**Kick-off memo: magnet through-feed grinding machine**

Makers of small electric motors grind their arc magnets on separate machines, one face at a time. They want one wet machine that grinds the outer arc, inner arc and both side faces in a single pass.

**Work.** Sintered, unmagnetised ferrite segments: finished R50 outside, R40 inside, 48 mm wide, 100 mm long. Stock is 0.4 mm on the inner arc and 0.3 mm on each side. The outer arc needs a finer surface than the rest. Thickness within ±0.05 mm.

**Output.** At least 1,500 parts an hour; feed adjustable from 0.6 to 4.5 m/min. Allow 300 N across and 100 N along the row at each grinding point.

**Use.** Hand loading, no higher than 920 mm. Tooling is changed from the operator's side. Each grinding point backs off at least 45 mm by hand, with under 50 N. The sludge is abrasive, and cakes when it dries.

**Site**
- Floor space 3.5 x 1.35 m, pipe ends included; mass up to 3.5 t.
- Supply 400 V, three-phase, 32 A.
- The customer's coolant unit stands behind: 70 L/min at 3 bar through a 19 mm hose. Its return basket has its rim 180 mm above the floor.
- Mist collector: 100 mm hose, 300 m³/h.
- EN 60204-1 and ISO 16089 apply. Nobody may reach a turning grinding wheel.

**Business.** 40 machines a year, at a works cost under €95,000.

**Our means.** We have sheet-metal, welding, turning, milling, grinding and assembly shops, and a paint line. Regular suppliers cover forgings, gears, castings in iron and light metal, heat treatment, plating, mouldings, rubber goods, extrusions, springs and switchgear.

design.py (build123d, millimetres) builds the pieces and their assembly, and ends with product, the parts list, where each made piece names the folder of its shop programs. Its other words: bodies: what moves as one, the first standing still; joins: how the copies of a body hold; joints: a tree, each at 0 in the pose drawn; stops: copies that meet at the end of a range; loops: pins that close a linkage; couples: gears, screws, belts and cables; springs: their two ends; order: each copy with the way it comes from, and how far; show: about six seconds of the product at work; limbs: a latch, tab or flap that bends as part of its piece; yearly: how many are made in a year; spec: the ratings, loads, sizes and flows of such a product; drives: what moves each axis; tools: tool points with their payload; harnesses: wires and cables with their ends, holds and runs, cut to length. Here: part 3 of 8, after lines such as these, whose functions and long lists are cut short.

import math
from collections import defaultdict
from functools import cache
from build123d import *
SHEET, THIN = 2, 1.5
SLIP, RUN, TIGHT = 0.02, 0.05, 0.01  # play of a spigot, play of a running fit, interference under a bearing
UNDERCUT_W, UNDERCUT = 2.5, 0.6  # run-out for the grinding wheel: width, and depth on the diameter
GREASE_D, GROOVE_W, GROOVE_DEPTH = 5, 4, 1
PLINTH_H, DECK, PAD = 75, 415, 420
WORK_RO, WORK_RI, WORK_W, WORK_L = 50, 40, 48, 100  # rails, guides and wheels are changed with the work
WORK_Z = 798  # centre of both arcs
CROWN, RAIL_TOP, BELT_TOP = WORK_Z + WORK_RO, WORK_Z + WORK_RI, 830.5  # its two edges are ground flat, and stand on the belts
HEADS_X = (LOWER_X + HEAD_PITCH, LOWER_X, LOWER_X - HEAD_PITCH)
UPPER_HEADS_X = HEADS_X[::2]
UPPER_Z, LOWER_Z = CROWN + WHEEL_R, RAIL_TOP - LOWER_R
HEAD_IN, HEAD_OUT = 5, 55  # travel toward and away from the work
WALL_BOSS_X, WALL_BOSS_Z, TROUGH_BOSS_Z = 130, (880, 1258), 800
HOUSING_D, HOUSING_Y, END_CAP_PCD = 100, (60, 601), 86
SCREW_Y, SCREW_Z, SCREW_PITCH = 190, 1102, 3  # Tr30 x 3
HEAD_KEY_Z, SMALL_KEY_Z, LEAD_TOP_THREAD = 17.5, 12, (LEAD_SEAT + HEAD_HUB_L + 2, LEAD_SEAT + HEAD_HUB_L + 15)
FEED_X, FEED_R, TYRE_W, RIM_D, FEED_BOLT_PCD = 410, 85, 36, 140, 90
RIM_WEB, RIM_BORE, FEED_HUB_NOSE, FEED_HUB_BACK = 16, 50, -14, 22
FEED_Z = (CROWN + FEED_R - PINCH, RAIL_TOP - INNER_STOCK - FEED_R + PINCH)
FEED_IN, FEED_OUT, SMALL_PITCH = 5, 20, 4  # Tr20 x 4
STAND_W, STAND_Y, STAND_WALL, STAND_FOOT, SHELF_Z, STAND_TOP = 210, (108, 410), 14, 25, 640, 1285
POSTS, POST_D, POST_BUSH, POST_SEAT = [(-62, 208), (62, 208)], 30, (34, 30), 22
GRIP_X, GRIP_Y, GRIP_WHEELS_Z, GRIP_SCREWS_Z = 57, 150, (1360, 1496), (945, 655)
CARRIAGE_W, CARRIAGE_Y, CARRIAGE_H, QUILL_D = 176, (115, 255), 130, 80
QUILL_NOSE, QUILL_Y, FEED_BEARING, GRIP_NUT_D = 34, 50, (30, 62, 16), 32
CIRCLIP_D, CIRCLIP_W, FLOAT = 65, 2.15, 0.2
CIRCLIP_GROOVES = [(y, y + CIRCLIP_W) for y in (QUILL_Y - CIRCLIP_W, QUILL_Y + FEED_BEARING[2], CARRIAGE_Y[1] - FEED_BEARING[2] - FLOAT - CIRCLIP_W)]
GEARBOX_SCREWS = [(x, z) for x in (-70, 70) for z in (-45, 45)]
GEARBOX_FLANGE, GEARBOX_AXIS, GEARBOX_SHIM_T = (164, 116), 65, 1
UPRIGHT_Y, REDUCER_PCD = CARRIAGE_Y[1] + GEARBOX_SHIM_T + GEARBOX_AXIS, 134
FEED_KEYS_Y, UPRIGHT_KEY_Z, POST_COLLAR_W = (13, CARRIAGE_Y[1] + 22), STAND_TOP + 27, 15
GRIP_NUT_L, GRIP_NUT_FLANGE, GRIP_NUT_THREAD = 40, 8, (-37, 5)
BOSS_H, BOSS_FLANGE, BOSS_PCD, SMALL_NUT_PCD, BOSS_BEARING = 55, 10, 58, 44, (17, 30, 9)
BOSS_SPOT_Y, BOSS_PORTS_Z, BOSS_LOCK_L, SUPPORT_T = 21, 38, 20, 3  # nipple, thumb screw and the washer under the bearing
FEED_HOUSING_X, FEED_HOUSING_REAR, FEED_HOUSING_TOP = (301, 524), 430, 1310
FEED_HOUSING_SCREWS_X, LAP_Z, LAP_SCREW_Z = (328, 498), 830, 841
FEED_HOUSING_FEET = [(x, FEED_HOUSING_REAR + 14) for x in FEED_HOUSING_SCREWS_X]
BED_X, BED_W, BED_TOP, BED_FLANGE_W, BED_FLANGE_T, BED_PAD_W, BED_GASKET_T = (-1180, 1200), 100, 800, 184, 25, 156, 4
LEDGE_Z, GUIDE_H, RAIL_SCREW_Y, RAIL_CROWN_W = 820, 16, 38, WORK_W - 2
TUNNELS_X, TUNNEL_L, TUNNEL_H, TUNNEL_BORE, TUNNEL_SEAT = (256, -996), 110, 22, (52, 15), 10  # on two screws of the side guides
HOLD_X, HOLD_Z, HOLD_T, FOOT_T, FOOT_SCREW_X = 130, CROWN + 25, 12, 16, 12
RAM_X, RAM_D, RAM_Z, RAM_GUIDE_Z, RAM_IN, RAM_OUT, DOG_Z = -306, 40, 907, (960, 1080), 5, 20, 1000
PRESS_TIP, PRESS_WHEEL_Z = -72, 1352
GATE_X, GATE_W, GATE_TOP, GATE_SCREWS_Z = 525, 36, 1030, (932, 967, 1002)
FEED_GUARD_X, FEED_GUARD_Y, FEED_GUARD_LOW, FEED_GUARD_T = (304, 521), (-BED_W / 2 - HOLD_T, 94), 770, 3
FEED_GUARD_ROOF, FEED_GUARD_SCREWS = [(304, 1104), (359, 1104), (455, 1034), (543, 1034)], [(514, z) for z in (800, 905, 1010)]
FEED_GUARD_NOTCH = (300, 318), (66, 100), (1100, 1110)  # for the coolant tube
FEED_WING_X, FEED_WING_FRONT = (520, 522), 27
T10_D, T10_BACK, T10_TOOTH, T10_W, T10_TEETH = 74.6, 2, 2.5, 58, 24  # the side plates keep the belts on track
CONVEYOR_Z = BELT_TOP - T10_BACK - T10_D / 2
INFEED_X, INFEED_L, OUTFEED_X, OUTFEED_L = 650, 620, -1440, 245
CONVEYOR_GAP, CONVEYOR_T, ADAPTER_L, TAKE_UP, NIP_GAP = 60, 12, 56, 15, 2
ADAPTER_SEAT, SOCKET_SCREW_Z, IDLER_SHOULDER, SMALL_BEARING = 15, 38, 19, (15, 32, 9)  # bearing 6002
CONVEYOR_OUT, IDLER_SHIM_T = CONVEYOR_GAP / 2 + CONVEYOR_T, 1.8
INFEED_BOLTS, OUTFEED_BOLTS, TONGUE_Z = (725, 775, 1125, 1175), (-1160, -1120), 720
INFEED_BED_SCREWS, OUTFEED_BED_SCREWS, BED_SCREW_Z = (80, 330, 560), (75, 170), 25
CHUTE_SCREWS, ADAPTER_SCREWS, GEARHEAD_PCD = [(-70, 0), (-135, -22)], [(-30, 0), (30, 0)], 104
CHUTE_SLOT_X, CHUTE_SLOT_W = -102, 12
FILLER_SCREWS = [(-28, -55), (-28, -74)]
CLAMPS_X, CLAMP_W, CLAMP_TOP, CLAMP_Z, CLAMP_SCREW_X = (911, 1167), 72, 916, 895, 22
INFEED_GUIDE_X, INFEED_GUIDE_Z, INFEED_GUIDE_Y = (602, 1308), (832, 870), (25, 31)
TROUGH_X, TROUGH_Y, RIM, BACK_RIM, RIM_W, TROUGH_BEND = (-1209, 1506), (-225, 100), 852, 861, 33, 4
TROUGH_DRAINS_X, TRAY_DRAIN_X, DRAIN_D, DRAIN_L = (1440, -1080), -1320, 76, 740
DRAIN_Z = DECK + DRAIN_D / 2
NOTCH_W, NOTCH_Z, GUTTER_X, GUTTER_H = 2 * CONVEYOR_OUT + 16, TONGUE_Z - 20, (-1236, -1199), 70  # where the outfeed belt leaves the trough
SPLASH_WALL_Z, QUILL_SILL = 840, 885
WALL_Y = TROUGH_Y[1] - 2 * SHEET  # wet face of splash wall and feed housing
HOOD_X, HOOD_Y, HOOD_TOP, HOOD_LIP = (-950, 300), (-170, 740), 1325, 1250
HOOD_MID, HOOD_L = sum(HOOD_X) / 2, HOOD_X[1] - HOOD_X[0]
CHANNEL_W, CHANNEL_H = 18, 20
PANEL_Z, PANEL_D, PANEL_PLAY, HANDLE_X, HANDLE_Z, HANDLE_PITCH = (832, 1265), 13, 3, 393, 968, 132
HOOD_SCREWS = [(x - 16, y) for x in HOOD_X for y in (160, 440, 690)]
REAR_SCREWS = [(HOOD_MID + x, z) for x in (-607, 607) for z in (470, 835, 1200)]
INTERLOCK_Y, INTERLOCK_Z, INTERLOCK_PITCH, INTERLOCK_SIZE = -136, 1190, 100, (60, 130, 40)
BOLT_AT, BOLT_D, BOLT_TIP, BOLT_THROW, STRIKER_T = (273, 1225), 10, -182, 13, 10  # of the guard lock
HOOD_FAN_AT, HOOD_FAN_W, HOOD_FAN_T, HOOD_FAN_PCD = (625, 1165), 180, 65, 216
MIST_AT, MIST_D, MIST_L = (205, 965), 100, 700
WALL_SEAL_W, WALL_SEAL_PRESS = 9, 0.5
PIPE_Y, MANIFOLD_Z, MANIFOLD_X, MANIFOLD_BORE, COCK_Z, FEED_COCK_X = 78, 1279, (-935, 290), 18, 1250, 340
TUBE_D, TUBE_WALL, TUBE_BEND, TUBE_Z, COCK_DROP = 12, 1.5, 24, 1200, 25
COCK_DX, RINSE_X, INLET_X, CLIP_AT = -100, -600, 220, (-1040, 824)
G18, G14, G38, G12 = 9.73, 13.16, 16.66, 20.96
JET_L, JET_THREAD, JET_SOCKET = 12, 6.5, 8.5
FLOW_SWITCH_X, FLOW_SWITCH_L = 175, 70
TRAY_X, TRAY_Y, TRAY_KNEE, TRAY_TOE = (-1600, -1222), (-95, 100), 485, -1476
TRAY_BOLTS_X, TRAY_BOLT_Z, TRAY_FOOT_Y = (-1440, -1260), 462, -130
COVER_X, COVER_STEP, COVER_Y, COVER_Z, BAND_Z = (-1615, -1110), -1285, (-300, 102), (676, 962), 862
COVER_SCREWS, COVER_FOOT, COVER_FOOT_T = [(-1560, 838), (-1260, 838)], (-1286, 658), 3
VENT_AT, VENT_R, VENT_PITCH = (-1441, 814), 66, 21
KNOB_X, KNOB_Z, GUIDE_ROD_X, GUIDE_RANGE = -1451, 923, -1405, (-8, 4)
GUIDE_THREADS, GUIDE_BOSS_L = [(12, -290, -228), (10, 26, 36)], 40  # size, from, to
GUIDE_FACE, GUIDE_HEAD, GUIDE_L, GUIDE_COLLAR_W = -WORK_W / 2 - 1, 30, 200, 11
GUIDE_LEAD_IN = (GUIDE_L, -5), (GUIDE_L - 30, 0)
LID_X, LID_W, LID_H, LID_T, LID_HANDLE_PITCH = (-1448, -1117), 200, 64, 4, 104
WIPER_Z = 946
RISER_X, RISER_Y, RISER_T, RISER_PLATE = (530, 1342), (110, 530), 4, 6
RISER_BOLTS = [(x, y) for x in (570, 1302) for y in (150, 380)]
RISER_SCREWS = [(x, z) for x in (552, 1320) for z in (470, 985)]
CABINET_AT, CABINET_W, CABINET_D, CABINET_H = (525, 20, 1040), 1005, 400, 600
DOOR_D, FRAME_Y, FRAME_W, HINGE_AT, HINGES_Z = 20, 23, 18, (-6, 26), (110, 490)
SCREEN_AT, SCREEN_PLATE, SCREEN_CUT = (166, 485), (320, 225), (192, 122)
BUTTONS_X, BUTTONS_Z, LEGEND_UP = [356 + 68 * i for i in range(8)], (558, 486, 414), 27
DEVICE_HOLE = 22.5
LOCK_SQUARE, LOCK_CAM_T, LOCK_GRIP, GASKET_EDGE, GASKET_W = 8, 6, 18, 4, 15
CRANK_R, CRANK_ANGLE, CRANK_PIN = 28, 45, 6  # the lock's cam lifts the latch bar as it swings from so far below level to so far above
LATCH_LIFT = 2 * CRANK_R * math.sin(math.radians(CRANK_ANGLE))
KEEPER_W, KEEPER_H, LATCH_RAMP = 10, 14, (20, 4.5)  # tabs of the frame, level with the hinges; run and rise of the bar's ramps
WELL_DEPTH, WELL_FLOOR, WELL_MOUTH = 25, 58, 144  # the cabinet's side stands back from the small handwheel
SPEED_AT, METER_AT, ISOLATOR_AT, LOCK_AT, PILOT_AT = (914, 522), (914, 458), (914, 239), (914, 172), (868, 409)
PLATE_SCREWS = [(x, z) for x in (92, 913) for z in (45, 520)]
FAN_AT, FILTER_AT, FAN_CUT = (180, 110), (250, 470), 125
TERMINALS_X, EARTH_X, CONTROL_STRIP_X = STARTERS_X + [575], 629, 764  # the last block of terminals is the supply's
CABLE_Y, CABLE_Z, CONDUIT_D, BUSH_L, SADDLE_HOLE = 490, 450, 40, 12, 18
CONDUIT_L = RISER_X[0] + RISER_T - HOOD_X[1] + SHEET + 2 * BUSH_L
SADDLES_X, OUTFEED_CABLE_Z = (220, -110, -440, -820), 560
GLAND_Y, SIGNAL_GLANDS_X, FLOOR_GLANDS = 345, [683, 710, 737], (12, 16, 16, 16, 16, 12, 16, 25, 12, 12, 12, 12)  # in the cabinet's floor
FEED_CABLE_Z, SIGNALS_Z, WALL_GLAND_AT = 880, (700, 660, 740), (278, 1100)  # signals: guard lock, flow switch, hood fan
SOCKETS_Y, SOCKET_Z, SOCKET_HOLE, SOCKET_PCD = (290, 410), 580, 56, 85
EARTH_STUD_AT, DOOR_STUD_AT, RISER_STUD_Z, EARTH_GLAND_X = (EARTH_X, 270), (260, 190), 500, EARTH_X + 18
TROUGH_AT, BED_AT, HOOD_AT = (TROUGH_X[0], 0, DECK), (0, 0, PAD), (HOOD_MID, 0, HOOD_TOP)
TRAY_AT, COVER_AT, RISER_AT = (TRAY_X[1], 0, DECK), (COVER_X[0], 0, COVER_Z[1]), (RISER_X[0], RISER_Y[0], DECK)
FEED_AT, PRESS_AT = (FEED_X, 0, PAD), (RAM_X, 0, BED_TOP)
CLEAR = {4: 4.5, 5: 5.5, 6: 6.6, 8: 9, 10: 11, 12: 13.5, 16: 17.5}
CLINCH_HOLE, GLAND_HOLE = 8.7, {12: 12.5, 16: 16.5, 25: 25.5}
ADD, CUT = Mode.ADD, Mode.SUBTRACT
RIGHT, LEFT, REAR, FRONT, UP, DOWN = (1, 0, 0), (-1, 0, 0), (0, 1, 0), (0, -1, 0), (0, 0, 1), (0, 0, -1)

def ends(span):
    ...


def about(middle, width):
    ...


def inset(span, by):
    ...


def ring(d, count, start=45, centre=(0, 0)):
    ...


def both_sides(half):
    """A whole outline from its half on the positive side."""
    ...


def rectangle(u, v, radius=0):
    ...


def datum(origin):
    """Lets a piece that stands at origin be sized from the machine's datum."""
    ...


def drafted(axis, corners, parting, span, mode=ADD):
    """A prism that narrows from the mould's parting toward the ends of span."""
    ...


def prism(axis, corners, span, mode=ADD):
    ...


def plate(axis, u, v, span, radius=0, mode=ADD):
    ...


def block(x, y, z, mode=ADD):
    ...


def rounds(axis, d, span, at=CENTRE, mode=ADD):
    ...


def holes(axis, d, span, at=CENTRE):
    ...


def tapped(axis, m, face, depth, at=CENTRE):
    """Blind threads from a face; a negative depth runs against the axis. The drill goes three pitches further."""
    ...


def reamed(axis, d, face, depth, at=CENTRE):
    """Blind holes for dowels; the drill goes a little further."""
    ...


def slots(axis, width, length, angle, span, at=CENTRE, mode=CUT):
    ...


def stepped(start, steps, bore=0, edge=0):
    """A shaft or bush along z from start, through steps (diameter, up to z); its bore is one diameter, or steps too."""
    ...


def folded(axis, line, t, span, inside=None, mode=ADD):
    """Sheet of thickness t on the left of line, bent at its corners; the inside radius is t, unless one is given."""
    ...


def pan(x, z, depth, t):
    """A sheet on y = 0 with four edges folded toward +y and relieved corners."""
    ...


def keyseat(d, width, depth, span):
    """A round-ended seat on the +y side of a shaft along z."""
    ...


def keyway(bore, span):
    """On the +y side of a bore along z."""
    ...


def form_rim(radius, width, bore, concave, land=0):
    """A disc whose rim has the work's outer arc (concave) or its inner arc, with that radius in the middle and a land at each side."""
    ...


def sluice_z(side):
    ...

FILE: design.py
def feed_carriage_casting():
    """Flange for the gearbox, a cheek round each post with the nut's boss on the left one, and the quill between them; parted on z = 0."""
    (front, rear), half, cheek = CARRIAGE_Y, CARRIAGE_W / 2, POSTS[0][1] - 28
    plan = [(half, rear + 3, 4), (-half, rear + 3, 4), (-half, front, 28), (-26, front, 28), (-26, rear - 26, 8),
            (34, rear - 26, 8), (34, cheek, 24), (half, cheek, 24)]
    with BuildPart() as part:
        drafted("z", plan, 0, CARRIAGE_H + 6)
        rounds("y", QUILL_D, (QUILL_NOSE - 3, rear))
    return part.part


def make_feed_carriage():
    """The lower one is turned over, which reverses its wheel. The front bearing 6206 stands between two circlips; the rear one floats behind a third."""
    top, rear = CARRIAGE_H / 2, CARRIAGE_Y[1]
    with BuildPart() as part:
        add(feed_carriage_casting())
        block(2 * CARRIAGE_W, (QUILL_NOSE, rear), CARRIAGE_H, Mode.INTERSECT)
        holes("y", FEED_BEARING[1], (0, rear))
        for span in CIRCLIP_GROOVES:
            holes("y", CIRCLIP_D, span)
        holes("z", POST_BUSH[0], CARRIAGE_H, POSTS)
        holes("z", 24, CARRIAGE_H, [(-GRIP_X, GRIP_Y)])
        holes("z", GRIP_NUT_D, (top - GRIP_NUT_L - 2, top), [(-GRIP_X, GRIP_Y)])
        tapped("z", 5, top, -11, ring(SMALL_NUT_PCD, 3, 90, (-GRIP_X, GRIP_Y)))
        tapped("y", 8, rear, -18, GEARBOX_SCREWS)
    return part.part


def make_gearbox_shim():  # its thickness is chosen at assembly, so that the gearbox slides freely on the upright shaft
    thick = (0, GEARBOX_SHIM_T)
    with BuildPart() as part:
        plate("y", *GEARBOX_FLANGE, thick, 10)
        holes("y", 50, thick)
        holes("y", CLEAR[8], thick, GEARBOX_SCREWS)
    return part.part


def make_grip_nut():  # Tr20 x 4; oil from the screw gathers in the cup
    seat, (low, high) = GRIP_NUT_D - SLIP, GRIP_NUT_THREAD
    with BuildPart() as part:
        stepped(-GRIP_NUT_L, [(seat, -3), (seat - 1, 0), (55, GRIP_NUT_FLANGE)], [(26, low), (20, high, 0), (26, GRIP_NUT_FLANGE)], 0.5)
        holes("z", CLEAR[5], (0, GRIP_NUT_FLANGE), ring(SMALL_NUT_PCD, 3, 90))
    return part.part


def setting_thread_spans(tip, seat):
    """Size, pitch, from and to of the threads on a setting screw."""
    return [(20, SMALL_PITCH, tip, min(tip + 95, -14)), (16, 1.5, BOSS_H, BOSS_H + 18), (10, 1.5, seat + 26, seat + 36)]


def setting_screw(tip, seat):
    """Bar 20 with Tr20 x 4 at its tip, a journal whose bearings begin at z = 0, M16 x 1.5 for two lock nuts, and a stem up to the handwheel's seat."""
    (*_, run_out), (*_, nuts, stem), (*_, end, top) = setting_thread_spans(tip, seat)
    journal = BOSS_BEARING[0] - SLIP
    with BuildPart() as part:
        stepped(tip, [(20, run_out, 2), (15.5, run_out + 7), (20, -SUPPORT_T, 0.2), (journal - UNDERCUT, 2 - SUPPORT_T), (journal, nuts - 3),
                      (13.7, nuts), (16, stem, 1), (14, seat, 0.2), (12 - SLIP, end - 3), (7.7, end), (10, top, 1)], edge=0.5)
        keyseat(12, 4, 2.5, about(seat + SMALL_KEY_Z, 16))
    return part.part


def make_upper_grip_screw():
    return setting_screw(GRIP_SCREWS_Z[0] - STAND_TOP, GRIP_WHEELS_Z[0] - STAND_TOP)


def make_lower_grip_screw():
    return setting_screw(GRIP_SCREWS_Z[1] - STAND_TOP, GRIP_WHEELS_Z[1] - STAND_TOP)


def make_pressure_screw():
    return setting_screw(PRESS_TIP, PRESS_WHEEL_Z - RAM_GUIDE_Z[1])


def make_screw_boss():
    """Bronze bearing of a setting screw, with a thrust bearing 51103 in each end.

    A thumb screw at -y locks the journal. Oil from the nipple at +y runs on down the screw to its nut.
    """
    journal, seat, width = BOSS_BEARING
    with BuildPart() as part:
        stepped(0, [(70, BOSS_FLANGE), (44, BOSS_H, 3)], [(seat, width), (journal + RUN, BOSS_H - width), (seat, BOSS_H)], 0.5)
        holes("z", CLEAR[6], (0, BOSS_FLANGE), ring(BOSS_PCD, 4))
        ports = [(0, BOSS_PORTS_Z)]
        holes("y", 6, (-BOSS_H, 0), ports)
        holes("y", GREASE_D, (0, BOSS_H), ports)
        for side in (-1, 1):
            holes("y", 10, (side * BOSS_SPOT_Y, side * BOSS_H), ports)
        tapped("y", 6, BOSS_SPOT_Y, -8, ports)
    return part.part


def make_upright_shaft():  # keyed shaft 25; the gearboxes slide on its long keyway
    top, (bore, _, width) = STAND_TOP + 55 - SHELF_Z, SMALL_BEARING
    with BuildPart() as part:
        stepped(-width, [(bore + TIGHT, -2), (bore - UNDERCUT, 0), (19, 5), (25 - RUN, top, 1)], edge=0.5)
        keyseat(25, 8, 4, (-20, 400))
        keyseat(25, 8, 4, about(UPRIGHT_KEY_Z - SHELF_Z, 50))
    return part.part


def make_feed_shaft():  # runs in two bearings 6206
    rear, (bore, _, width) = CARRIAGE_Y[1], FEED_BEARING
    nose, front_seat, rear_seat = FEED_HUB_NOSE + 1, QUILL_Y + width, rear - width
    with BuildPart() as part:
        stepped(nose, [(25 - SLIP, QUILL_Y + 1), (bore + TIGHT, front_seat - UNDERCUT_W), (bore - UNDERCUT, front_seat), (38, rear_seat),
                      (bore - UNDERCUT, rear_seat + UNDERCUT_W), (bore + TIGHT, rear), (25 - SLIP, rear + 42)], edge=1)
        for y in FEED_KEYS_Y:
            keyseat(25, 8, 4, about(y, 32))
        tapped("z", 10, nose, 23)
    return part.part


def make_feed_hub():  # keyed hub 25; the lip seal runs on its sleeve
    face = RIM_WEB / 2
    with BuildPart() as part:
        stepped(FEED_HUB_NOSE, [(RIM_BORE - SLIP, face - 3), (RIM_BORE - 1, face), (112, FEED_HUB_BACK), (40, QUILL_Y, 1.5)], 25, 0.5)
        keyway(25, (FEED_HUB_NOSE, QUILL_Y))
        holes("z", 10, (face, FEED_HUB_BACK), ring(FEED_BOLT_PCD, 4, 0))
    return part.part


def make_feed_rim():
    half = TYRE_W / 2
    with BuildPart() as part:
        stepped(-half, [(RIM_D - 0.1, half)], [(120, -RIM_WEB / 2), (RIM_BORE, RIM_WEB / 2), (120, half)], 1)
        holes("z", CLEAR[10], TYRE_W, ring(FEED_BOLT_PCD, 4, 0))
    return part.part


def tyre(concave):
    with BuildPart() as part:
        form_rim(FEED_R, TYRE_W, RIM_D, concave)
    return part.part


def make_upper_tyre():
    return tyre(concave=True)


def make_lower_tyre():
    return tyre(concave=False)


def make_feed_housing():
    """Front and top."""
    top, front = FEED_HOUSING_TOP, (WALL_Y, WALL_Y + SHEET)
    with BuildPart() as part, datum(FEED_AT):
        folded("x", [(FEED_HOUSING_REAR, top), (WALL_Y, top), (WALL_Y, LAP_Z)], SHEET, FEED_HOUSING_X)
        slots("y", QUILL_D + 4, 140, 90, front, [(FEED_X, FEED_Z[0] + FEED_OUT - 70)])
        holes("y", CLEAR[6], front, [(x, LAP_SCREW_Z) for x in FEED_HOUSING_SCREWS_X])
        holes("z", 48, (top - SHEET, top), [(FEED_X + x, GRIP_Y) for x in (-GRIP_X, GRIP_X)])
        holes("z", 164, (top - SHEET, top), [(FEED_X, UPRIGHT_Y)])
    return part.part


def make_feed_housing_back():
    rear = FEED_HOUSING_REAR
    with BuildPart() as part, datum(FEED_AT):
        folded("x", [(rear + 26, DECK + SHEET), (rear, DECK + SHEET), (rear, FEED_HOUSING_TOP - SHEET)], SHEET, FEED_HOUSING_X)
        holes("z", CLEAR[6], (DECK, PAD), FEED_HOUSING_FEET)
    return part.part


def make_feed_housing_side():
    front, rear, top = WALL_Y + SHEET, FEED_HOUSING_REAR - SHEET, FEED_HOUSING_TOP - SHEET
    with BuildPart() as part, datum(FEED_AT):
        corners = [(front, BACK_RIM + 1), (front + 8, BACK_RIM + 1), (front + 8, PAD), (rear, PAD), (rear, top), (front, top, SHEET)]
        prism("x", corners, (FEED_HOUSING_X[1] - SHEET, FEED_HOUSING_X[1]))
    return part.part


def make_feed_housing_wing():  # shuts the way to the upper feed wheel behind the gate
    front, rail, guide, low = FEED_WING_FRONT, BED_W / 2 + 3, LEDGE_Z + GUIDE_H + 4, FEED_GUARD_LOW
    with BuildPart() as part, datum(FEED_AT):
        prism("x", [(front, guide), (rail, guide), (rail, low), (WALL_Y, low), (WALL_Y, GATE_TOP), (front, GATE_TOP)], FEED_WING_X)
    return part.part


def make_feed_guard():
    """Roof over the upper feed wheel, from the hood to the gate."""
    with BuildPart() as part, datum(FEED_AT):
        folded("y", FEED_GUARD_ROOF, SHEET, FEED_GUARD_Y)
        block(*FEED_GUARD_NOTCH, CUT)
    return part.part


def make_feed_guard_front():  # ends halfway up the roof's edge, which leaves a step for the weld
    (left, right), low, face = FEED_GUARD_X, FEED_GUARD_LOW, FEED_GUARD_Y[0]
    thick, crest = (face - FEED_GUARD_T, face), [(x, z + SHEET / 2) for x, z in FEED_GUARD_ROOF]
    with BuildPart() as part, datum(FEED_AT):
        prism("y", [(left, low, 4), (right, low, 4), (right, crest[-1][1]), *crest[-2::-1]], thick)
        holes("y", CLEAR[6], thick, FEED_GUARD_SCREWS)
    return part.part


# ---------------------------------------------------------------- Conveyors

def conveyor_side(side, corners, length, bolts, screws, driven):
    """A side plate, -1 in front and 1 behind, about the drive pulley's axis: bearing seat, take-up slot and holes."""
    inner = side * CONVEYOR_GAP / 2
    thick = (inner, side * CONVEYOR_OUT)
    prism("y", corners, thick)
    holes("y", 27, thick)
    holes("y", SMALL_BEARING[1], (inner, inner + side * SMALL_BEARING[2]))
    plate("y", (length - TAKE_UP, length + 60), 15.2, thick, 3, CUT)
    holes("y", CLEAR[8] if side < 0 else 8, thick, [(x, TONGUE_Z - CONVEYOR_Z) for x in bolts])
    holes("y", CLEAR[6], thick, screws)
    if driven:
        holes("y", 6, thick, ADAPTER_SCREWS)


SIDE_Z = (TONGUE_Z - 15 - CONVEYOR_Z, BELT_TOP - 1 - CONVEYOR_Z)


def infeed_side(side):
    low, high = SIDE_Z
    corners = [(-40, low, 4), (INFEED_L + 40, low, 4), (INFEED_L + 40, high, 4), (-40, high, 4)]
    posts = [(x - INFEED_X + dx, 0) for x in CLAMPS_X for dx in (-CLAMP_SCREW_X, CLAMP_SCREW_X)]
    screws = [(x, BED_SCREW_Z) for x in INFEED_BED_SCREWS] + FILLER_SCREWS
    with BuildPart() as part:
        conveyor_side(side, corners, INFEED_L, [x - INFEED_X for x in INFEED_BOLTS], screws, side > 0)
        holes("y", 6, 2 * CONVEYOR_OUT, posts)
    return part.part


def make_infeed_front_side():
    return infeed_side(-1)


def make_infeed_rear_side():
    return infeed_side(1)


def outfeed_side(side):
    low, high = SIDE_Z
    corners = [(-154, low, 4), (OUTFEED_L + 95, low, 4), (OUTFEED_L + 95, -25, 4), (OUTFEED_L + 40, -25, 8), (OUTFEED_L + 40, high, 4), (-154, high, 4)]
    screws = [(x, BED_SCREW_Z) for x in OUTFEED_BED_SCREWS] + CHUTE_SCREWS
    with BuildPart() as part:
        conveyor_side(side, corners, OUTFEED_L, [x - OUTFEED_X for x in OUTFEED_BOLTS], screws, side < 0)
    return part.part


def make_outfeed_front_side():
    return outfeed_side(-1)


def make_outfeed_rear_side():
    return outfeed_side(1)


def slider_bed(length, screws):  # the belt slides on the tips of its teeth
    top = T10_D / 2 - T10_TOOTH
    with BuildPart() as part:
        block((42, length - 48), CONVEYOR_GAP, (top - 20, top))
        for side in (-1, 1):
            tapped("y", 6, side * CONVEYOR_GAP / 2, -side * 15, [(x, BED_SCREW_Z) for x in screws])
    return part.part


def make_infeed_slider_bed():
    return slider_bed(INFEED_L, INFEED_BED_SCREWS)


def make_outfeed_slider_bed():
    return slider_bed(OUTFEED_L, OUTFEED_BED_SCREWS)


def make_chute():  # its nose follows the belt and closes the nip; the slot drops the water into the tray
    with BuildPart() as part:
        prism("y", [(-26, 36), (-171, -18), (-171, -36), (-110, -36), (-26, -6)], CONVEYOR_GAP)
        holes("y", T10_D + 2 * (T10_BACK + NIP_GAP), CONVEYOR_GAP)
        slots("z", CHUTE_SLOT_W, CONVEYOR_GAP - CHUTE_SLOT_W - 6, 90, T10_D, [(CHUTE_SLOT_X, 0)])
        for side in (-1, 1):
            tapped("y", 6, side * CONVEYOR_GAP / 2, -side * 15, CHUTE_SCREWS)
    return part.part


def make_belt_filler():  # follows the infeed belt round its pulley, and closes the nip under the entry rail's tip
    low, top = SIDE_Z[0], BELT_TOP - 0.5 - CONVEYOR_Z
    with BuildPart() as part:
        prism("y", [(-19, top), (-35, top), (-60, 21), (-60, low, 4), (-19, low, 4)], CONVEYOR_GAP)
        holes("y", T10_D + 2 * (T10_BACK + NIP_GAP), CONVEYOR_GAP)
        for side in (-1, 1):
            tapped("y", 6, side * CONVEYOR_GAP / 2, -side * 15, FILLER_SCREWS)
    return part.part


def make_conveyor_shaft():  # its socket takes the gearmotor's shaft, with a set screw on the flat
    bore, shoulder, end = SMALL_BEARING[0], CONVEYOR_GAP / 2 + SMALL_BEARING[2], CONVEYOR_OUT + ADAPTER_L - 4
    with BuildPart() as part:
        stepped(-shoulder, [(bore - SLIP, shoulder - 2), (bore - UNDERCUT, shoulder), (19, CONVEYOR_OUT + 2), (26, end)], edge=0.5)
        reamed("z", 12, end, -30)
        holes("y", 6, (0, 13), [(0, CONVEYOR_OUT + SOCKET_SCREW_Z)])
        keyseat(15, 5, 3, (-12.5, 12.5))
    return part.part


def make_idler_axle():  # the take-up screws run through its ends
    seat, relief, end = SMALL_BEARING[0] - SLIP, SMALL_BEARING[0] - UNDERCUT, CONVEYOR_OUT + 1
    with BuildPart() as part:
        stepped(-end, [(seat, -IDLER_SHOULDER - 2), (relief, -IDLER_SHOULDER), (19, IDLER_SHOULDER), (relief, IDLER_SHOULDER + 2), (seat, end)], edge=0.5)
        holes("x", 6, 20, [(0, side * (CONVEYOR_OUT - CONVEYOR_T / 2)) for side in (-1, 1)])
    return part.part


def make_motor_adapter():  # shut above; the slot below drains it and lets the key reach the set screw
    with BuildPart() as part:
        plate("z", 90, 90, (0, ADAPTER_L), 6)
        holes("z", 40, (0, ADAPTER_L))
        holes("z", CLEAR[6], (0, ADAPTER_L), ADAPTER_SCREWS)
        holes("z", 11, (ADAPTER_SEAT, ADAPTER_L), ADAPTER_SCREWS)
        tapped("z", 6, ADAPTER_L, -14, ring(GEARHEAD_PCD, 4))
        slots("y", 12, ADAPTER_L - 24, 90, (0, 45), [(0, ADAPTER_L / 2)])
    return part.part


def make_infeed_guide():
    """Hangs by two ears on the clamp studs."""
    (left, right), (low, high) = INFEED_GUIDE_X, INFEED_GUIDE_Z
    thick = (0, INFEED_GUIDE_Y[1] - INFEED_GUIDE_Y[0])
    with BuildPart() as part, datum((left, 0, low)):
        plate("y", (left, right), (low, high), thick, 3)
        for x in CLAMPS_X:
            plate("y", about(x, 50), (low, CLAMP_Z + 16), thick, 6)
        holes("y", 10.2, thick, [(x, CLAMP_Z) for x in CLAMPS_X])
        holes("y", 12, thick, [(x, high - 12) for x in (755, 792, right - 14)])
    return part.part


def make_clamp_post():
    with BuildPart() as part:
        plate("y", CLAMP_W, (-14, CLAMP_TOP - CONVEYOR_Z), HOLD_T, 3)
        holes("y", CLEAR[6], HOLD_T, [(-CLAMP_SCREW_X, 0), (CLAMP_SCREW_X, 0)])
        holes("y", 10.2, HOLD_T, [(0, CLAMP_Z - CONVEYOR_Z)])
    return part.part


def guide_spacer(length):  # changed with the width of the work
    with BuildPart() as part:
        stepped(0, [(22, length)], [(10.2, length, 0)], 0.5)
    return part.part


def make_short_spacer():
    return guide_spacer(CONVEYOR_OUT - INFEED_GUIDE_Y[1])


def make_long_spacer():
    return guide_spacer(2 * INFEED_GUIDE_Y[0])


# ---------------------------------------------------------------- Hood

def make_hood():
    """Front frame, roof and rear lip."""
    front, rear = HOOD_Y
    roof = (HOOD_TOP - SHEET, HOOD_TOP)
    with BuildPart() as part, datum(HOOD_AT):
        folded("x", [(rear, HOOD_LIP), (rear, HOOD_TOP), (front, HOOD_TOP), (front, LAP_Z)], SHEET, HOOD_X)
        plate("y", inset(HOOD_X, 36), inset(PANEL_Z, 24), (front, front + SHEET), 10, CUT)
        holes("z", 95, roof, [(x, SCREW_Y) for x in HEADS_X])
        holes("z", 20, roof, [(RAM_X, 0)])
        holes("y", 23, (rear - SHEET, rear), [(INLET_X, MANIFOLD_Z)])
        holes("y", BOLT_D + 2, (front, front + SHEET), [BOLT_AT])
    return part.part

def hood_side(side):
    """-1 left, 1 right. It steps over the trough's back, and has a foot and a flange for the rear panel.

    Its skirt reaches down round the rail bed and shuts the trough against hands; the drip from the outfeed passes under it.
    """
    outer = HOOD_MID + side * HOOD_L / 2
    thick = ends((outer, outer - side * SHEET))
    front, rear = inset(HOOD_Y, SHEET)
    top, step, low = HOOD_TOP - SHEET, TROUGH_Y[1] + 1, DECK + 6
    rim, rail_y = TROUGH_Y[0] + RIM_W + 2, BED_W / 2 + 3
    sluice, lintel = sluice_z(side), LEDGE_Z + GUIDE_H + TUNNEL_H + 2
    skirt = [(front, LAP_Z - 2), (rim, LAP_Z - 2), (rim, sluice, 4), (-rail_y, sluice, 4),
             (-rail_y, lintel, 2), (rail_y, lintel, 2), (rail_y, sluice, 4), (step - 6, sluice, 4)]
    with BuildPart() as part, datum(HOOD_AT):
        prism("x", [*skirt, (step - 6, BACK_RIM + 1), (step, BACK_RIM + 1), (step, low), (rear - 4, low),
                    (rear - 4, HOOD_LIP), (rear, HOOD_LIP), (rear, top, SHEET), (front, top, SHEET)], thick)
        folded("z", [(outer, rear - 20), (outer, HOOD_Y[1]), (outer - side * 34, HOOD_Y[1])][::side], SHEET, (low + 4, HOOD_LIP - 4))
        folded("y", [(outer - 28, DECK), (thick[1], DECK), (thick[1], low + 20)], SHEET, (step + 10, rear - 14))
        holes("z", CLEAR[6], (DECK, PAD), HOOD_SCREWS)
        holes("y", CLINCH_HOLE, (rear, HOOD_Y[1]), REAR_SCREWS)
        holes("x", GLAND_HOLE[12], thick, [(CABLE_Y, z) for z in (SIGNALS_Z if side > 0 else [OUTFEED_CABLE_Z])])
        if side > 0:
            holes("x", 23, thick, [(PIPE_Y, MANIFOLD_Z)])
            holes("x", CONDUIT_D + 0.5, thick, [(CABLE_Y, CABLE_Z)])
            holes("x", CLEAR[5], thick, [(INTERLOCK_Y, z) for z in about(INTERLOCK_Z, INTERLOCK_PITCH)] + ring(HOOD_FAN_PCD, 4, centre=HOOD_FAN_AT))
            for z in range(-72, 73, 9):  # the fan's grille
                slots("x", 6, round(2 * math.sqrt(80 ** 2 - z ** 2)), 0, thick, [(HOOD_FAN_AT[0], HOOD_FAN_AT[1] + z)])
        else:
            slots("x", TUBE_D + 1, 2 * (CLIP_AT[1] + 1 - sluice), 90, thick, [(PIPE_Y, sluice)])
    return part.part


def make_hood_left_side():
    return hood_side(-1)


def make_hood_right_side():
    return hood_side(1)


def channel(length):
    """Along z; its back lies on x = 0 and its legs point to +x."""
    with BuildPart() as part:
        block((0, CHANNEL_H), CHANNEL_W, length)
        block((SHEET, CHANNEL_H), CHANNEL_W - 2 * SHEET, length, CUT)
    return part.part


def make_panel_guide():
    return channel(PANEL_Z[1] - LAP_Z)


def make_panel_sill():
    return channel(HOOD_L - 2 * CHANNEL_H)


def make_front_panel():
    with BuildPart() as part:
        pan(HOOD_L - 2 * SHEET - PANEL_PLAY, (0, PANEL_Z[1] - PANEL_Z[0]), PANEL_D, THIN)
        holes("y", CLEAR[6], (0, THIN), [(x, z - PANEL_Z[0]) for x in (-HANDLE_X, HANDLE_X) for z in about(HANDLE_Z, HANDLE_PITCH)])
    return part.part


def make_striker():  # inside the front panel; it takes the guard lock's bolt
    with BuildPart() as part:
        plate("z", 28, 34, (0, STRIKER_T), 3)
        holes("z", BOLT_D + 3, (0, STRIKER_T))
    return part.part


def make_rear_panel():
    face, low, high = HOOD_Y[1], DECK + 6, HOOD_LIP + 12
    thick = (face, face + THIN)
    with BuildPart() as part, datum(HOOD_AT):
        folded("x", [(face + 15, high), (face, high), (face, low), (face + 15, low)], THIN, inset(HOOD_X, 4))
        holes("y", CLEAR[6], thick, REAR_SCREWS + [(HOOD_MID + x, z) for x in (-HANDLE_X, HANDLE_X) for z in about(HANDLE_Z, HANDLE_PITCH)])
        holes("y", MIST_D + 3, thick, [MIST_AT])
        slots("y", 6, 150, 0, thick, [(HOOD_MID + 220 * i, z + 18 * k) for i in range(-2, 3) for z in (490, 1066) for k in range(9)])
    return part.part


WALL_OUTLINE = rectangle(inset(HOOD_X, SHEET + 2), (SPLASH_WALL_Z, HOOD_TOP - SHEET - 2), 5)


def make_splash_wall():  # parts the wet room from the drives
    thick = (WALL_Y, WALL_Y + SHEET)
    with BuildPart() as part, datum(HOOD_AT):
        prism("y", WALL_OUTLINE, thick)
        slots("y", HOUSING_D + 6, HEAD_IN + HEAD_OUT, 90, thick, [(x, UPPER_Z + (HEAD_OUT - HEAD_IN) / 2) for x in UPPER_HEADS_X])
        holes("y", CLEAR[6], thick, [(head + x, z) for head in HEADS_X for x in (-WALL_BOSS_X, WALL_BOSS_X) for z in WALL_BOSS_Z])
        holes("y", 23, thick, [(INLET_X, MANIFOLD_Z)])
        holes("y", 28, thick, [(FLOW_SWITCH_X, MANIFOLD_Z)])
        holes("y", MIST_D - 2 * THIN, thick, [MIST_AT])
        holes("y", GLAND_HOLE[12], thick, [WALL_GLAND_AT])
    return part.part


def make_wall_seal():  # on the splash wall's edge; its lip lies on the roof and both sides of the hood
    room, roof, low = inset(HOOD_X, SHEET), HOOD_TOP - SHEET, BACK_RIM + 1
    thick = (WALL_Y, WALL_Y + WALL_SEAL_W)
    with BuildPart() as part, datum(HOOD_AT):
        plate("y", inset(room, -WALL_SEAL_PRESS), (low, roof + WALL_SEAL_PRESS), thick)
        plate("y", inset(room, WALL_SEAL_W), (low, roof - WALL_SEAL_W), thick, 0, CUT)
        prism("y", WALL_OUTLINE, (WALL_Y, WALL_Y + SHEET), CUT)
    return part.part


def make_mist_pipe():  # takes the hose 100 of the shop's mist collector, 300 m3/h, which keeps the wet room under suction
    with BuildPart() as part:
        stepped(0, [(MIST_D, MIST_L)], MIST_D - 2 * THIN)
    return part.part


# ---------------------------------------------------------------- Coolant

def make_manifold():
    """A gun-drilled bar: G1/2 at both ends and behind, G1/4 for the flow switch, G3/8 below."""
    half, low = WALL_Y - PIPE_Y, COCK_Z - MANIFOLD_Z
    outlets = [(x + COCK_DX, 0) for x in HEADS_X] + [(RINSE_X, 0)]
    with BuildPart() as part:
        plate("x", 2 * half, (low, half), MANIFOLD_X, 2)
        holes("x", MANIFOLD_BORE, MANIFOLD_X)
        for end, way in zip(MANIFOLD_X, (1, -1)):
            tapped("x", G12, end, way * 15)
        tapped("y", G12, half, -11, [(INLET_X, 0)])
        tapped("y", G14, half, -11, [(FLOW_SWITCH_X, 0)])
        tapped("z", G38, low, 13, outlets)
        holes("z", TUBE_D, (low, 0), outlets)
        holes("y", CLEAR[6], 2 * half, [(head + x, WALL_BOSS_Z[1] - MANIFOLD_Z) for head in HEADS_X for x in (-WALL_BOSS_X, WALL_BOSS_X)])
    return part.part


INLET_Y, INLET_L, INLET_THREAD, PIPE_D, PIPE_WALL = PIPE_Y + 8, 690, 15, 21.3, 2.65


def make_inlet_pipe():  # G1/2 at both ends, screwed in with thread sealant
    with BuildPart() as part:
        stepped(0, [(G12, INLET_THREAD + 4), (PIPE_D, INLET_L - INLET_THREAD - 4), (G12, INLET_L)], [(PIPE_D - 2 * PIPE_WALL, INLET_L, 0)], 1.2)
    return part.part


# The corners of each tube and the tip of its jet: x and y from its cock, and the height above the floor
RINSE_RISE, RINSE_SPOUT, RINSE_TOP = -1150 - RINSE_X, -1330 - RINSE_X, 1000
TUBES = {"Upper nozzle": [(0, 0, 1150), (-58, -PIPE_Y, 1062), (-58, -PIPE_Y, 914), (-11, -PIPE_Y, 891)],
         "Lower nozzle": [(0, 0, 1150), (-64, 0, 1062), (-64, 0, 764), (-64, -PIPE_Y, 764), (-21, -PIPE_Y, 790)],
         "Feed nozzle": [(0, 0, 1165), (-31, 0, 1134), (-31, 0, 1085), (-31, -PIPE_Y, 1055), (-1, -PIPE_Y, 1016)],
         "Rinse pipe": [(0, 0, CLIP_AT[1]), (RINSE_RISE, 0, CLIP_AT[1]), (RINSE_RISE, 0, RINSE_TOP), (RINSE_SPOUT, -PIPE_Y, RINSE_TOP), (RINSE_SPOUT, -PIPE_Y, 890)]}


def tube_line(name):
    *corners, tip = [Vector()] + [Vector(x, y, z - TUBE_Z) for x, y, z in TUBES[name]]
    return corners + [tip - (tip - corners[-1]).normalized() * JET_L]


def tube_mouth(name):
    *_, corner, end = tube_line(name)
    return Plane(end, REAR, end - corner)


def bent_tube(name):
    """Its mouth is tapped G1/8 for a jet."""
    with BuildPart() as part:
        with BuildLine() as path:
            FilletPolyline(tube_line(name), radius=TUBE_BEND)
        with BuildSketch():
            Circle(TUBE_D / 2)
            Circle(TUBE_D / 2 - TUBE_WALL, mode=CUT)
        sweep(path=path.wire())
        with BuildSketch(tube_mouth(name)):
            Circle(G18 / 2)
        extrude(amount=-JET_SOCKET, mode=CUT)
    return part.part


def make_upper_nozzle():
    return bent_tube("Upper nozzle")


def make_lower_nozzle():
    return bent_tube("Lower nozzle")


def make_feed_nozzle():
    return bent_tube("Feed nozzle")


def make_rinse_pipe():
    return bent_tube("Rinse pipe")


# ---------------------------------------------------------------- Outfeed unit

def make_tray():
    """Left wall, slope and floor."""
    left, right = TRAY_X
    with BuildPart() as part, datum(TRAY_AT):
        folded("y", [(left, RIM), (left, TRAY_KNEE), (TRAY_TOE, DECK), (right, DECK)], SHEET, inset(TRAY_Y, SHEET))
        plate("x", CONVEYOR_GAP + 6, (CONVEYOR_Z - 40, RIM + 10), (left, left + SHEET), 4, CUT)
    return part.part


def tray_wall(thick):
    left, right = TRAY_X
    prism("y", [(left, RIM), (left, TRAY_KNEE, 2 * SHEET), (TRAY_TOE, DECK, 2 * SHEET), (right, DECK), (right, RIM)], thick)


def make_tray_front():
    thick = (TRAY_Y[0], TRAY_Y[0] + SHEET)
    with BuildPart() as part, datum(TRAY_AT):
        tray_wall(thick)
        plate("y", about(OUTFEED_X, 92), (CONVEYOR_Z - 46, RIM + 10), thick, 4, CUT)
        holes("y", CLINCH_HOLE, thick, [(x, TRAY_BOLT_Z) for x in TRAY_BOLTS_X] + [COVER_FOOT])
    return part.part


def make_tray_back():
    thick = (TRAY_Y[1] - SHEET, TRAY_Y[1])
    with BuildPart() as part, datum(TRAY_AT):
        tray_wall(thick)
        holes("y", DRAIN_D - 4, thick, [(TRAY_DRAIN_X, DRAIN_Z)])
        holes("y", CLINCH_HOLE, thick, COVER_SCREWS)
    return part.part


def make_tray_end():
    with BuildPart() as part:
        plate("x", inset(TRAY_Y, SHEET), (SHEET, RIM - DECK), (-SHEET, 0))
        plate("x", NOTCH_W + 2, (NOTCH_Z - 1 - DECK, RIM), (-SHEET, 0), 4, CUT)
    return part.part


def make_tray_bracket():
    face, toe, t = TRAY_Y[0], TRAY_TOE + 8, RISER_T
    with BuildPart() as part, datum(TRAY_AT):
        folded("x", [(TRAY_FOOT_Y - 18, DECK), (face, DECK), (face, TRAY_KNEE)], t, (toe, TRAY_X[1]))
        prism("y", [(toe, DECK + 12), (toe, TRAY_KNEE), (toe - 50, TRAY_KNEE, 8), (toe - 42, DECK + 36, 8)], (face - t, face))
        holes("y", CLEAR[6], (face - t, face), [(x, TRAY_BOLT_Z) for x in TRAY_BOLTS_X])
        holes("z", CLEAR[8], (DECK, DECK + t), [(x, TRAY_FOOT_Y) for x in TRAY_BOLTS_X])
    return part.part


def make_outfeed_cover():
    """Front, top and rear. The holes in front feed the gearmotor's fan."""
    (front, rear), (low, top) = COVER_Y, COVER_Z
    face = (front, front + SHEET)
    grid = [(VENT_PITCH * (i + k / 2), VENT_PITCH * k * math.sin(math.radians(60))) for i in range(-4, 5) for k in range(-4, 5)]
    with BuildPart() as part, datum(COVER_AT):
        folded("x", [(rear, COVER_SCREWS[0][1] - 12), (rear, top), (front, top), (front, low)], SHEET, COVER_X)
        block((COVER_STEP, COVER_X[1]), face, (low, BAND_Z), CUT)
        holes("y", 8, face, [(VENT_AT[0] + u, VENT_AT[1] + v) for u, v in grid if math.hypot(u, v) < VENT_R])
        holes("y", 16, face, [(KNOB_X, KNOB_Z)])
        holes("y", CLEAR[6], (rear - SHEET, rear), COVER_SCREWS)
        holes("y", 14.2, (rear - SHEET, rear), [(GUIDE_ROD_X, KNOB_Z)])
        plate("z", inset(LID_X, -0.5), LID_W - 22, (top - SHEET, top), 0, CUT)
    return part.part


def make_cover_end():  # the work leaves through its window
    (front, rear), top = inset(COVER_Y, SHEET), COVER_Z[1] - SHEET
    thick = (COVER_X[0], COVER_X[0] + SHEET)
    with BuildPart() as part, datum(COVER_AT):
        prism("x", [(front, COVER_Z[0]), (rear, COVER_Z[0]), (rear, top, SHEET), (front, top, SHEET)], thick)
        plate("x", CONVEYOR_GAP + 10, (CONVEYOR_Z - 45, CROWN + 10), thick, 6, CUT)
    return part.part


def make_cover_cheek():
    with BuildPart() as part:
        plate("x", (COVER_Y[0] + SHEET, TRAY_Y[0] - 1), (0, BAND_Z - COVER_Z[0]), (-SHEET, 0))
    return part.part


def make_cover_foot():
    """The cover's cheek stands on it."""
    top = COVER_Z[0] - COVER_FOOT[1]
    with BuildPart() as part:
        folded("x", [(0, -10), (0, top), (-30, top)], COVER_FOOT_T, 30)
        holes("y", CLEAR[6], (-COVER_FOOT_T, 0))
    return part.part


def make_wiper_plate():
    """Closes the cover's right end and rises beside the lid."""
    (front, rear), top, half = COVER_Y, COVER_Z[1], LID_W / 2
    thick = (COVER_X[1], COVER_X[1] + SHEET)
    with BuildPart() as part, datum(COVER_AT):
        prism("x", [(front, BAND_Z), (rear, BAND_Z), (rear, top + 46, 6), (-half, top + 46, 6), (-half, top), (front, top, 2 * SHEET)], thick)
        slots("x", CLEAR[6], 8, 90, thick, [(0, WIPER_Z - 2)])
    return part.part


def make_wiper():  # holds the slurry back from the rinse
    with BuildPart() as part:
        plate("x", 44, (CROWN - 4 - WIPER_Z, 9), (-8, 0))
        holes("x", 2 * WORK_RO + 1, (-8, 0), [(0, WORK_Z - WIPER_Z)])
        holes("x", 6, (-8, 0))
    return part.part


def make_lid():
    half = LID_W / 2
    with BuildPart() as part:
        folded("x", [(half, 0), (half, LID_H), (-half, LID_H), (-half, 0)], LID_T, LID_X[1] - LID_X[0])
        holes("z", CLEAR[6], (LID_H - LID_T, LID_H), [(x, 0) for x in ends(LID_HANDLE_PITCH)])
    return part.part


def make_lid_end():
    """Its tongue drops into the cover's opening."""
    half = LID_W / 2 - LID_T
    with BuildPart() as part:
        prism("x", both_sides([(half - 7.5, -4), (half - 7.5, 0), (half, 0), (half, LID_H - LID_T, LID_T)]), LID_T)
    return part.part


def make_guide_boss():
    apart = GUIDE_ROD_X - KNOB_X
    with BuildPart() as part:
        plate("y", (-20, apart + 20), 40, (0, GUIDE_BOSS_L), 3)
        holes("y", 14, (0, GUIDE_BOSS_L))
        holes("y", 12, (0, GUIDE_BOSS_L), [(apart, 0)])
    return part.part


def make_guide_screw():  # M12
    """Along z, from the handwheel's seat into the cover."""
    (_, tip, run_out), (_, nose, top) = GUIDE_THREADS
    with BuildPart() as part:
        stepped(tip, [(12, run_out, 1.2), (9.4, run_out + 3), (14 - RUN, 0), (12 - SLIP, nose - 3), (7.7, nose), (10, top, 1)], edge=0.3)
        keyseat(12, 4, 2.5, about(SMALL_KEY_Z, 16))
    return part.part


def make_guide_rod():
    with BuildPart() as part:
        stepped(GUIDE_BOSS_L - 30, [(12.04, GUIDE_BOSS_L - 2), (12 - UNDERCUT, GUIDE_BOSS_L), (14, COVER_Y[1] - COVER_Y[0])], edge=0.5)
    return part.part


def make_outfeed_guide():
    apart, low = GUIDE_ROD_X - KNOB_X, BELT_TOP + 2 - KNOB_Z
    with BuildPart() as part:
        prism("y", [(-20, low), (GUIDE_L, low), (GUIDE_L, low + 20), (apart + 20, low + 40, 15), (apart + 20, 18), (-20, 18)], (-8, 0))
        block((-20, apart + 20), (-GUIDE_HEAD, 0), 36)
        prism("z", [*GUIDE_LEAD_IN, (GUIDE_L, 0)], (low, 0), CUT)
        holes("y", 12, (-GUIDE_HEAD, 0))
        holes("y", 14.1, (-GUIDE_HEAD, 0), [(apart, 0)])
    return part.part


# ---------------------------------------------------------------- Riser and cabinet

def make_riser():
    (left, right), (front, rear) = RISER_X, RISER_Y
    with BuildPart() as part, datum(RISER_AT):
        line = [(left + 38, rear), (left, rear), (left, front), (right, front), (right, rear), (right - 38, rear)]
        folded("z", line, RISER_T, inset((DECK, CABINET_AT[2]), RISER_PLATE))
        plate("y", about(INFEED_X, 96), about(CONVEYOR_Z, 96), (front, front + RISER_T), 4, CUT)
        holes("y", 6, (rear - RISER_T, rear), RISER_SCREWS)
        holes("x", CONDUIT_D + 0.5, (left, left + RISER_T), [(CABLE_Y, CABLE_Z)])
        holes("x", GLAND_HOLE[16], (left, left + RISER_T), [(CABLE_Y, FEED_CABLE_Z)])
        holes("x", GLAND_HOLE[12], (left, left + RISER_T), [(CABLE_Y, z) for z in SIGNALS_Z])
        for y in SOCKETS_Y:
            holes("x", SOCKET_HOLE, (right - RISER_T, right), [(y, SOCKET_Z)])
            holes("x", 5, (right - RISER_T, right), ring(SOCKET_PCD, 4, centre=(y, SOCKET_Z)))
    return part.part


def make_riser_plate():  # foot and head of the riser
    level = (DECK, DECK + RISER_PLATE)
    with BuildPart() as part, datum(RISER_AT):
        plate("z", RISER_X, RISER_Y, level, 2 * RISER_T)
        plate("z", inset(RISER_X, 70), (RISER_Y[0] + 45, CABINET_AT[1] + CABINET_D - 30), level, 20, CUT)
        holes("z", CLEAR[10], level, RISER_BOLTS)
    return part.part


def make_conduit():  # M40 x 1.5 at both ends
    with BuildPart() as part:
        stepped(0, [(CONDUIT_D, CONDUIT_L, 1)], CONDUIT_D - 5, 0.5)
    return part.part


def make_riser_cover():
    thick = (RISER_Y[1], RISER_Y[1] + SHEET)
    with BuildPart() as part, datum(RISER_AT):
        plate("y", inset(RISER_X, 8), inset((DECK, CABINET_AT[2]), 8), thick, 5)
        holes("y", CLEAR[6], thick, RISER_SCREWS)
    return part.part


def make_cabinet():
    """Roof, back and floor; the cables go down through the floor into the riser."""
    front = FRAME_Y + SHEET
    with BuildPart() as part:
        folded("x", [(front, 0), (CABINET_D, 0), (CABINET_D, CABINET_H), (front, CABINET_H)], SHEET, (0, CABINET_W))
        holes("z", CLEAR[10], (0, SHEET), [(x - CABINET_AT[0], y - CABINET_AT[1]) for x, y in RISER_BOLTS])
        holes("y", CLEAR[6], (CABINET_D - SHEET, CABINET_D), PLATE_SCREWS)
        for x, m in zip(TERMINALS_X + SIGNAL_GLANDS_X + [EARTH_GLAND_X], FLOOR_GLANDS):
            holes("z", GLAND_HOLE[m], (0, SHEET), [(x, GLAND_Y)])
    return part.part


CABINET_SIDE = [(FRAME_Y + SHEET, SHEET), *[(CABINET_D - SHEET, z, SHEET) for z in inset((0, CABINET_H), SHEET)], (FRAME_Y + SHEET, CABINET_H - SHEET)]


def make_cabinet_left_side():
    """A shallow recess from floor to roof leaves the fingers 28 round the small handwheel."""
    middle = GRIP_Y - CABINET_AT[1]
    well = [(x, middle + y) for y, x in both_sides([(WELL_MOUTH / 2, 0), (WELL_FLOOR / 2, WELL_DEPTH)])]
    with BuildPart() as part:
        folded("z", [(0, CABINET_D), *well, (0, 0)], SHEET, (0, CABINET_H))
        prism("x", CABINET_SIDE, (0, WELL_DEPTH + SHEET), Mode.INTERSECT)
    return part.part


def make_cabinet_right_side():
    with BuildPart() as part:
        prism("x", CABINET_SIDE, (0, SHEET))
        for y, z in (FAN_AT, FILTER_AT):
            plate("x", about(y, FAN_CUT), about(z, FAN_CUT), (0, SHEET), 0, CUT)
    return part.part


def make_cabinet_frame():
    with BuildPart() as part:
        plate("y", (0, CABINET_W), (0, CABINET_H), (0, SHEET), 2 * SHEET)
        plate("y", inset((0, CABINET_W), FRAME_W), inset((0, CABINET_H), FRAME_W), (0, SHEET), 6, CUT)
        for z in HINGES_Z:
            plate("y", about(CABINET_W - FRAME_W, 2 * KEEPER_W), about(z, KEEPER_H), (0, SHEET), 2)
    return part.part


def make_door_gasket():
    with BuildPart() as part:
        for edge, mode in ((GASKET_EDGE, ADD), (GASKET_EDGE + GASKET_W, CUT)):
            plate("y", inset((0, CABINET_W), edge), inset((0, CABINET_H), edge), (SHEET, FRAME_Y), 4, mode)
    return part.part


def screen_cutout(thick, extra=0):
    plate("y", *(about(middle, size + extra) for middle, size in zip(SCREEN_AT, SCREEN_CUT)), thick, 0, CUT)


def make_cabinet_door():
    """Holes 22.5 for the buttons, lamps, isolator and lock; cutouts for a meter 48 and a meter 72."""
    face = (0, SHEET)
    with BuildPart() as part:
        pan((0, CABINET_W), (0, CABINET_H), DOOR_D, SHEET)
        screen_cutout(face)
        holes("y", DEVICE_HOLE, face, [(x, z) for x in BUTTONS_X for z in BUTTONS_Z] + [ISOLATOR_AT, LOCK_AT])
        holes("y", 12.2, face, [PILOT_AT])
        for (x, z), size in ((SPEED_AT, 45.3), (METER_AT, 68.3)):
            plate("y", about(x, size), about(z, size), face, 0, CUT)
    return part.part


def make_lock_cam():  # sits on the square of a quarter-turn lock; its pin drives the latch bar
    with BuildPart() as part:
        slots("z", 22, CRANK_R, 0, (0, LOCK_CAM_T), [(CRANK_R / 2, 0)], ADD)
        prism("z", ring(math.sqrt(2) * (LOCK_SQUARE + 0.3), 4, 45 - CRANK_ANGLE), (0, LOCK_CAM_T), CUT)
        holes("z", CRANK_PIN, (0, LOCK_CAM_T), [(CRANK_R, 0)])
    return part.part


CRANK_AT = (LOCK_AT[0] + CRANK_R * math.cos(math.radians(CRANK_ANGLE)), LOCK_AT[1] - LATCH_LIFT / 2)
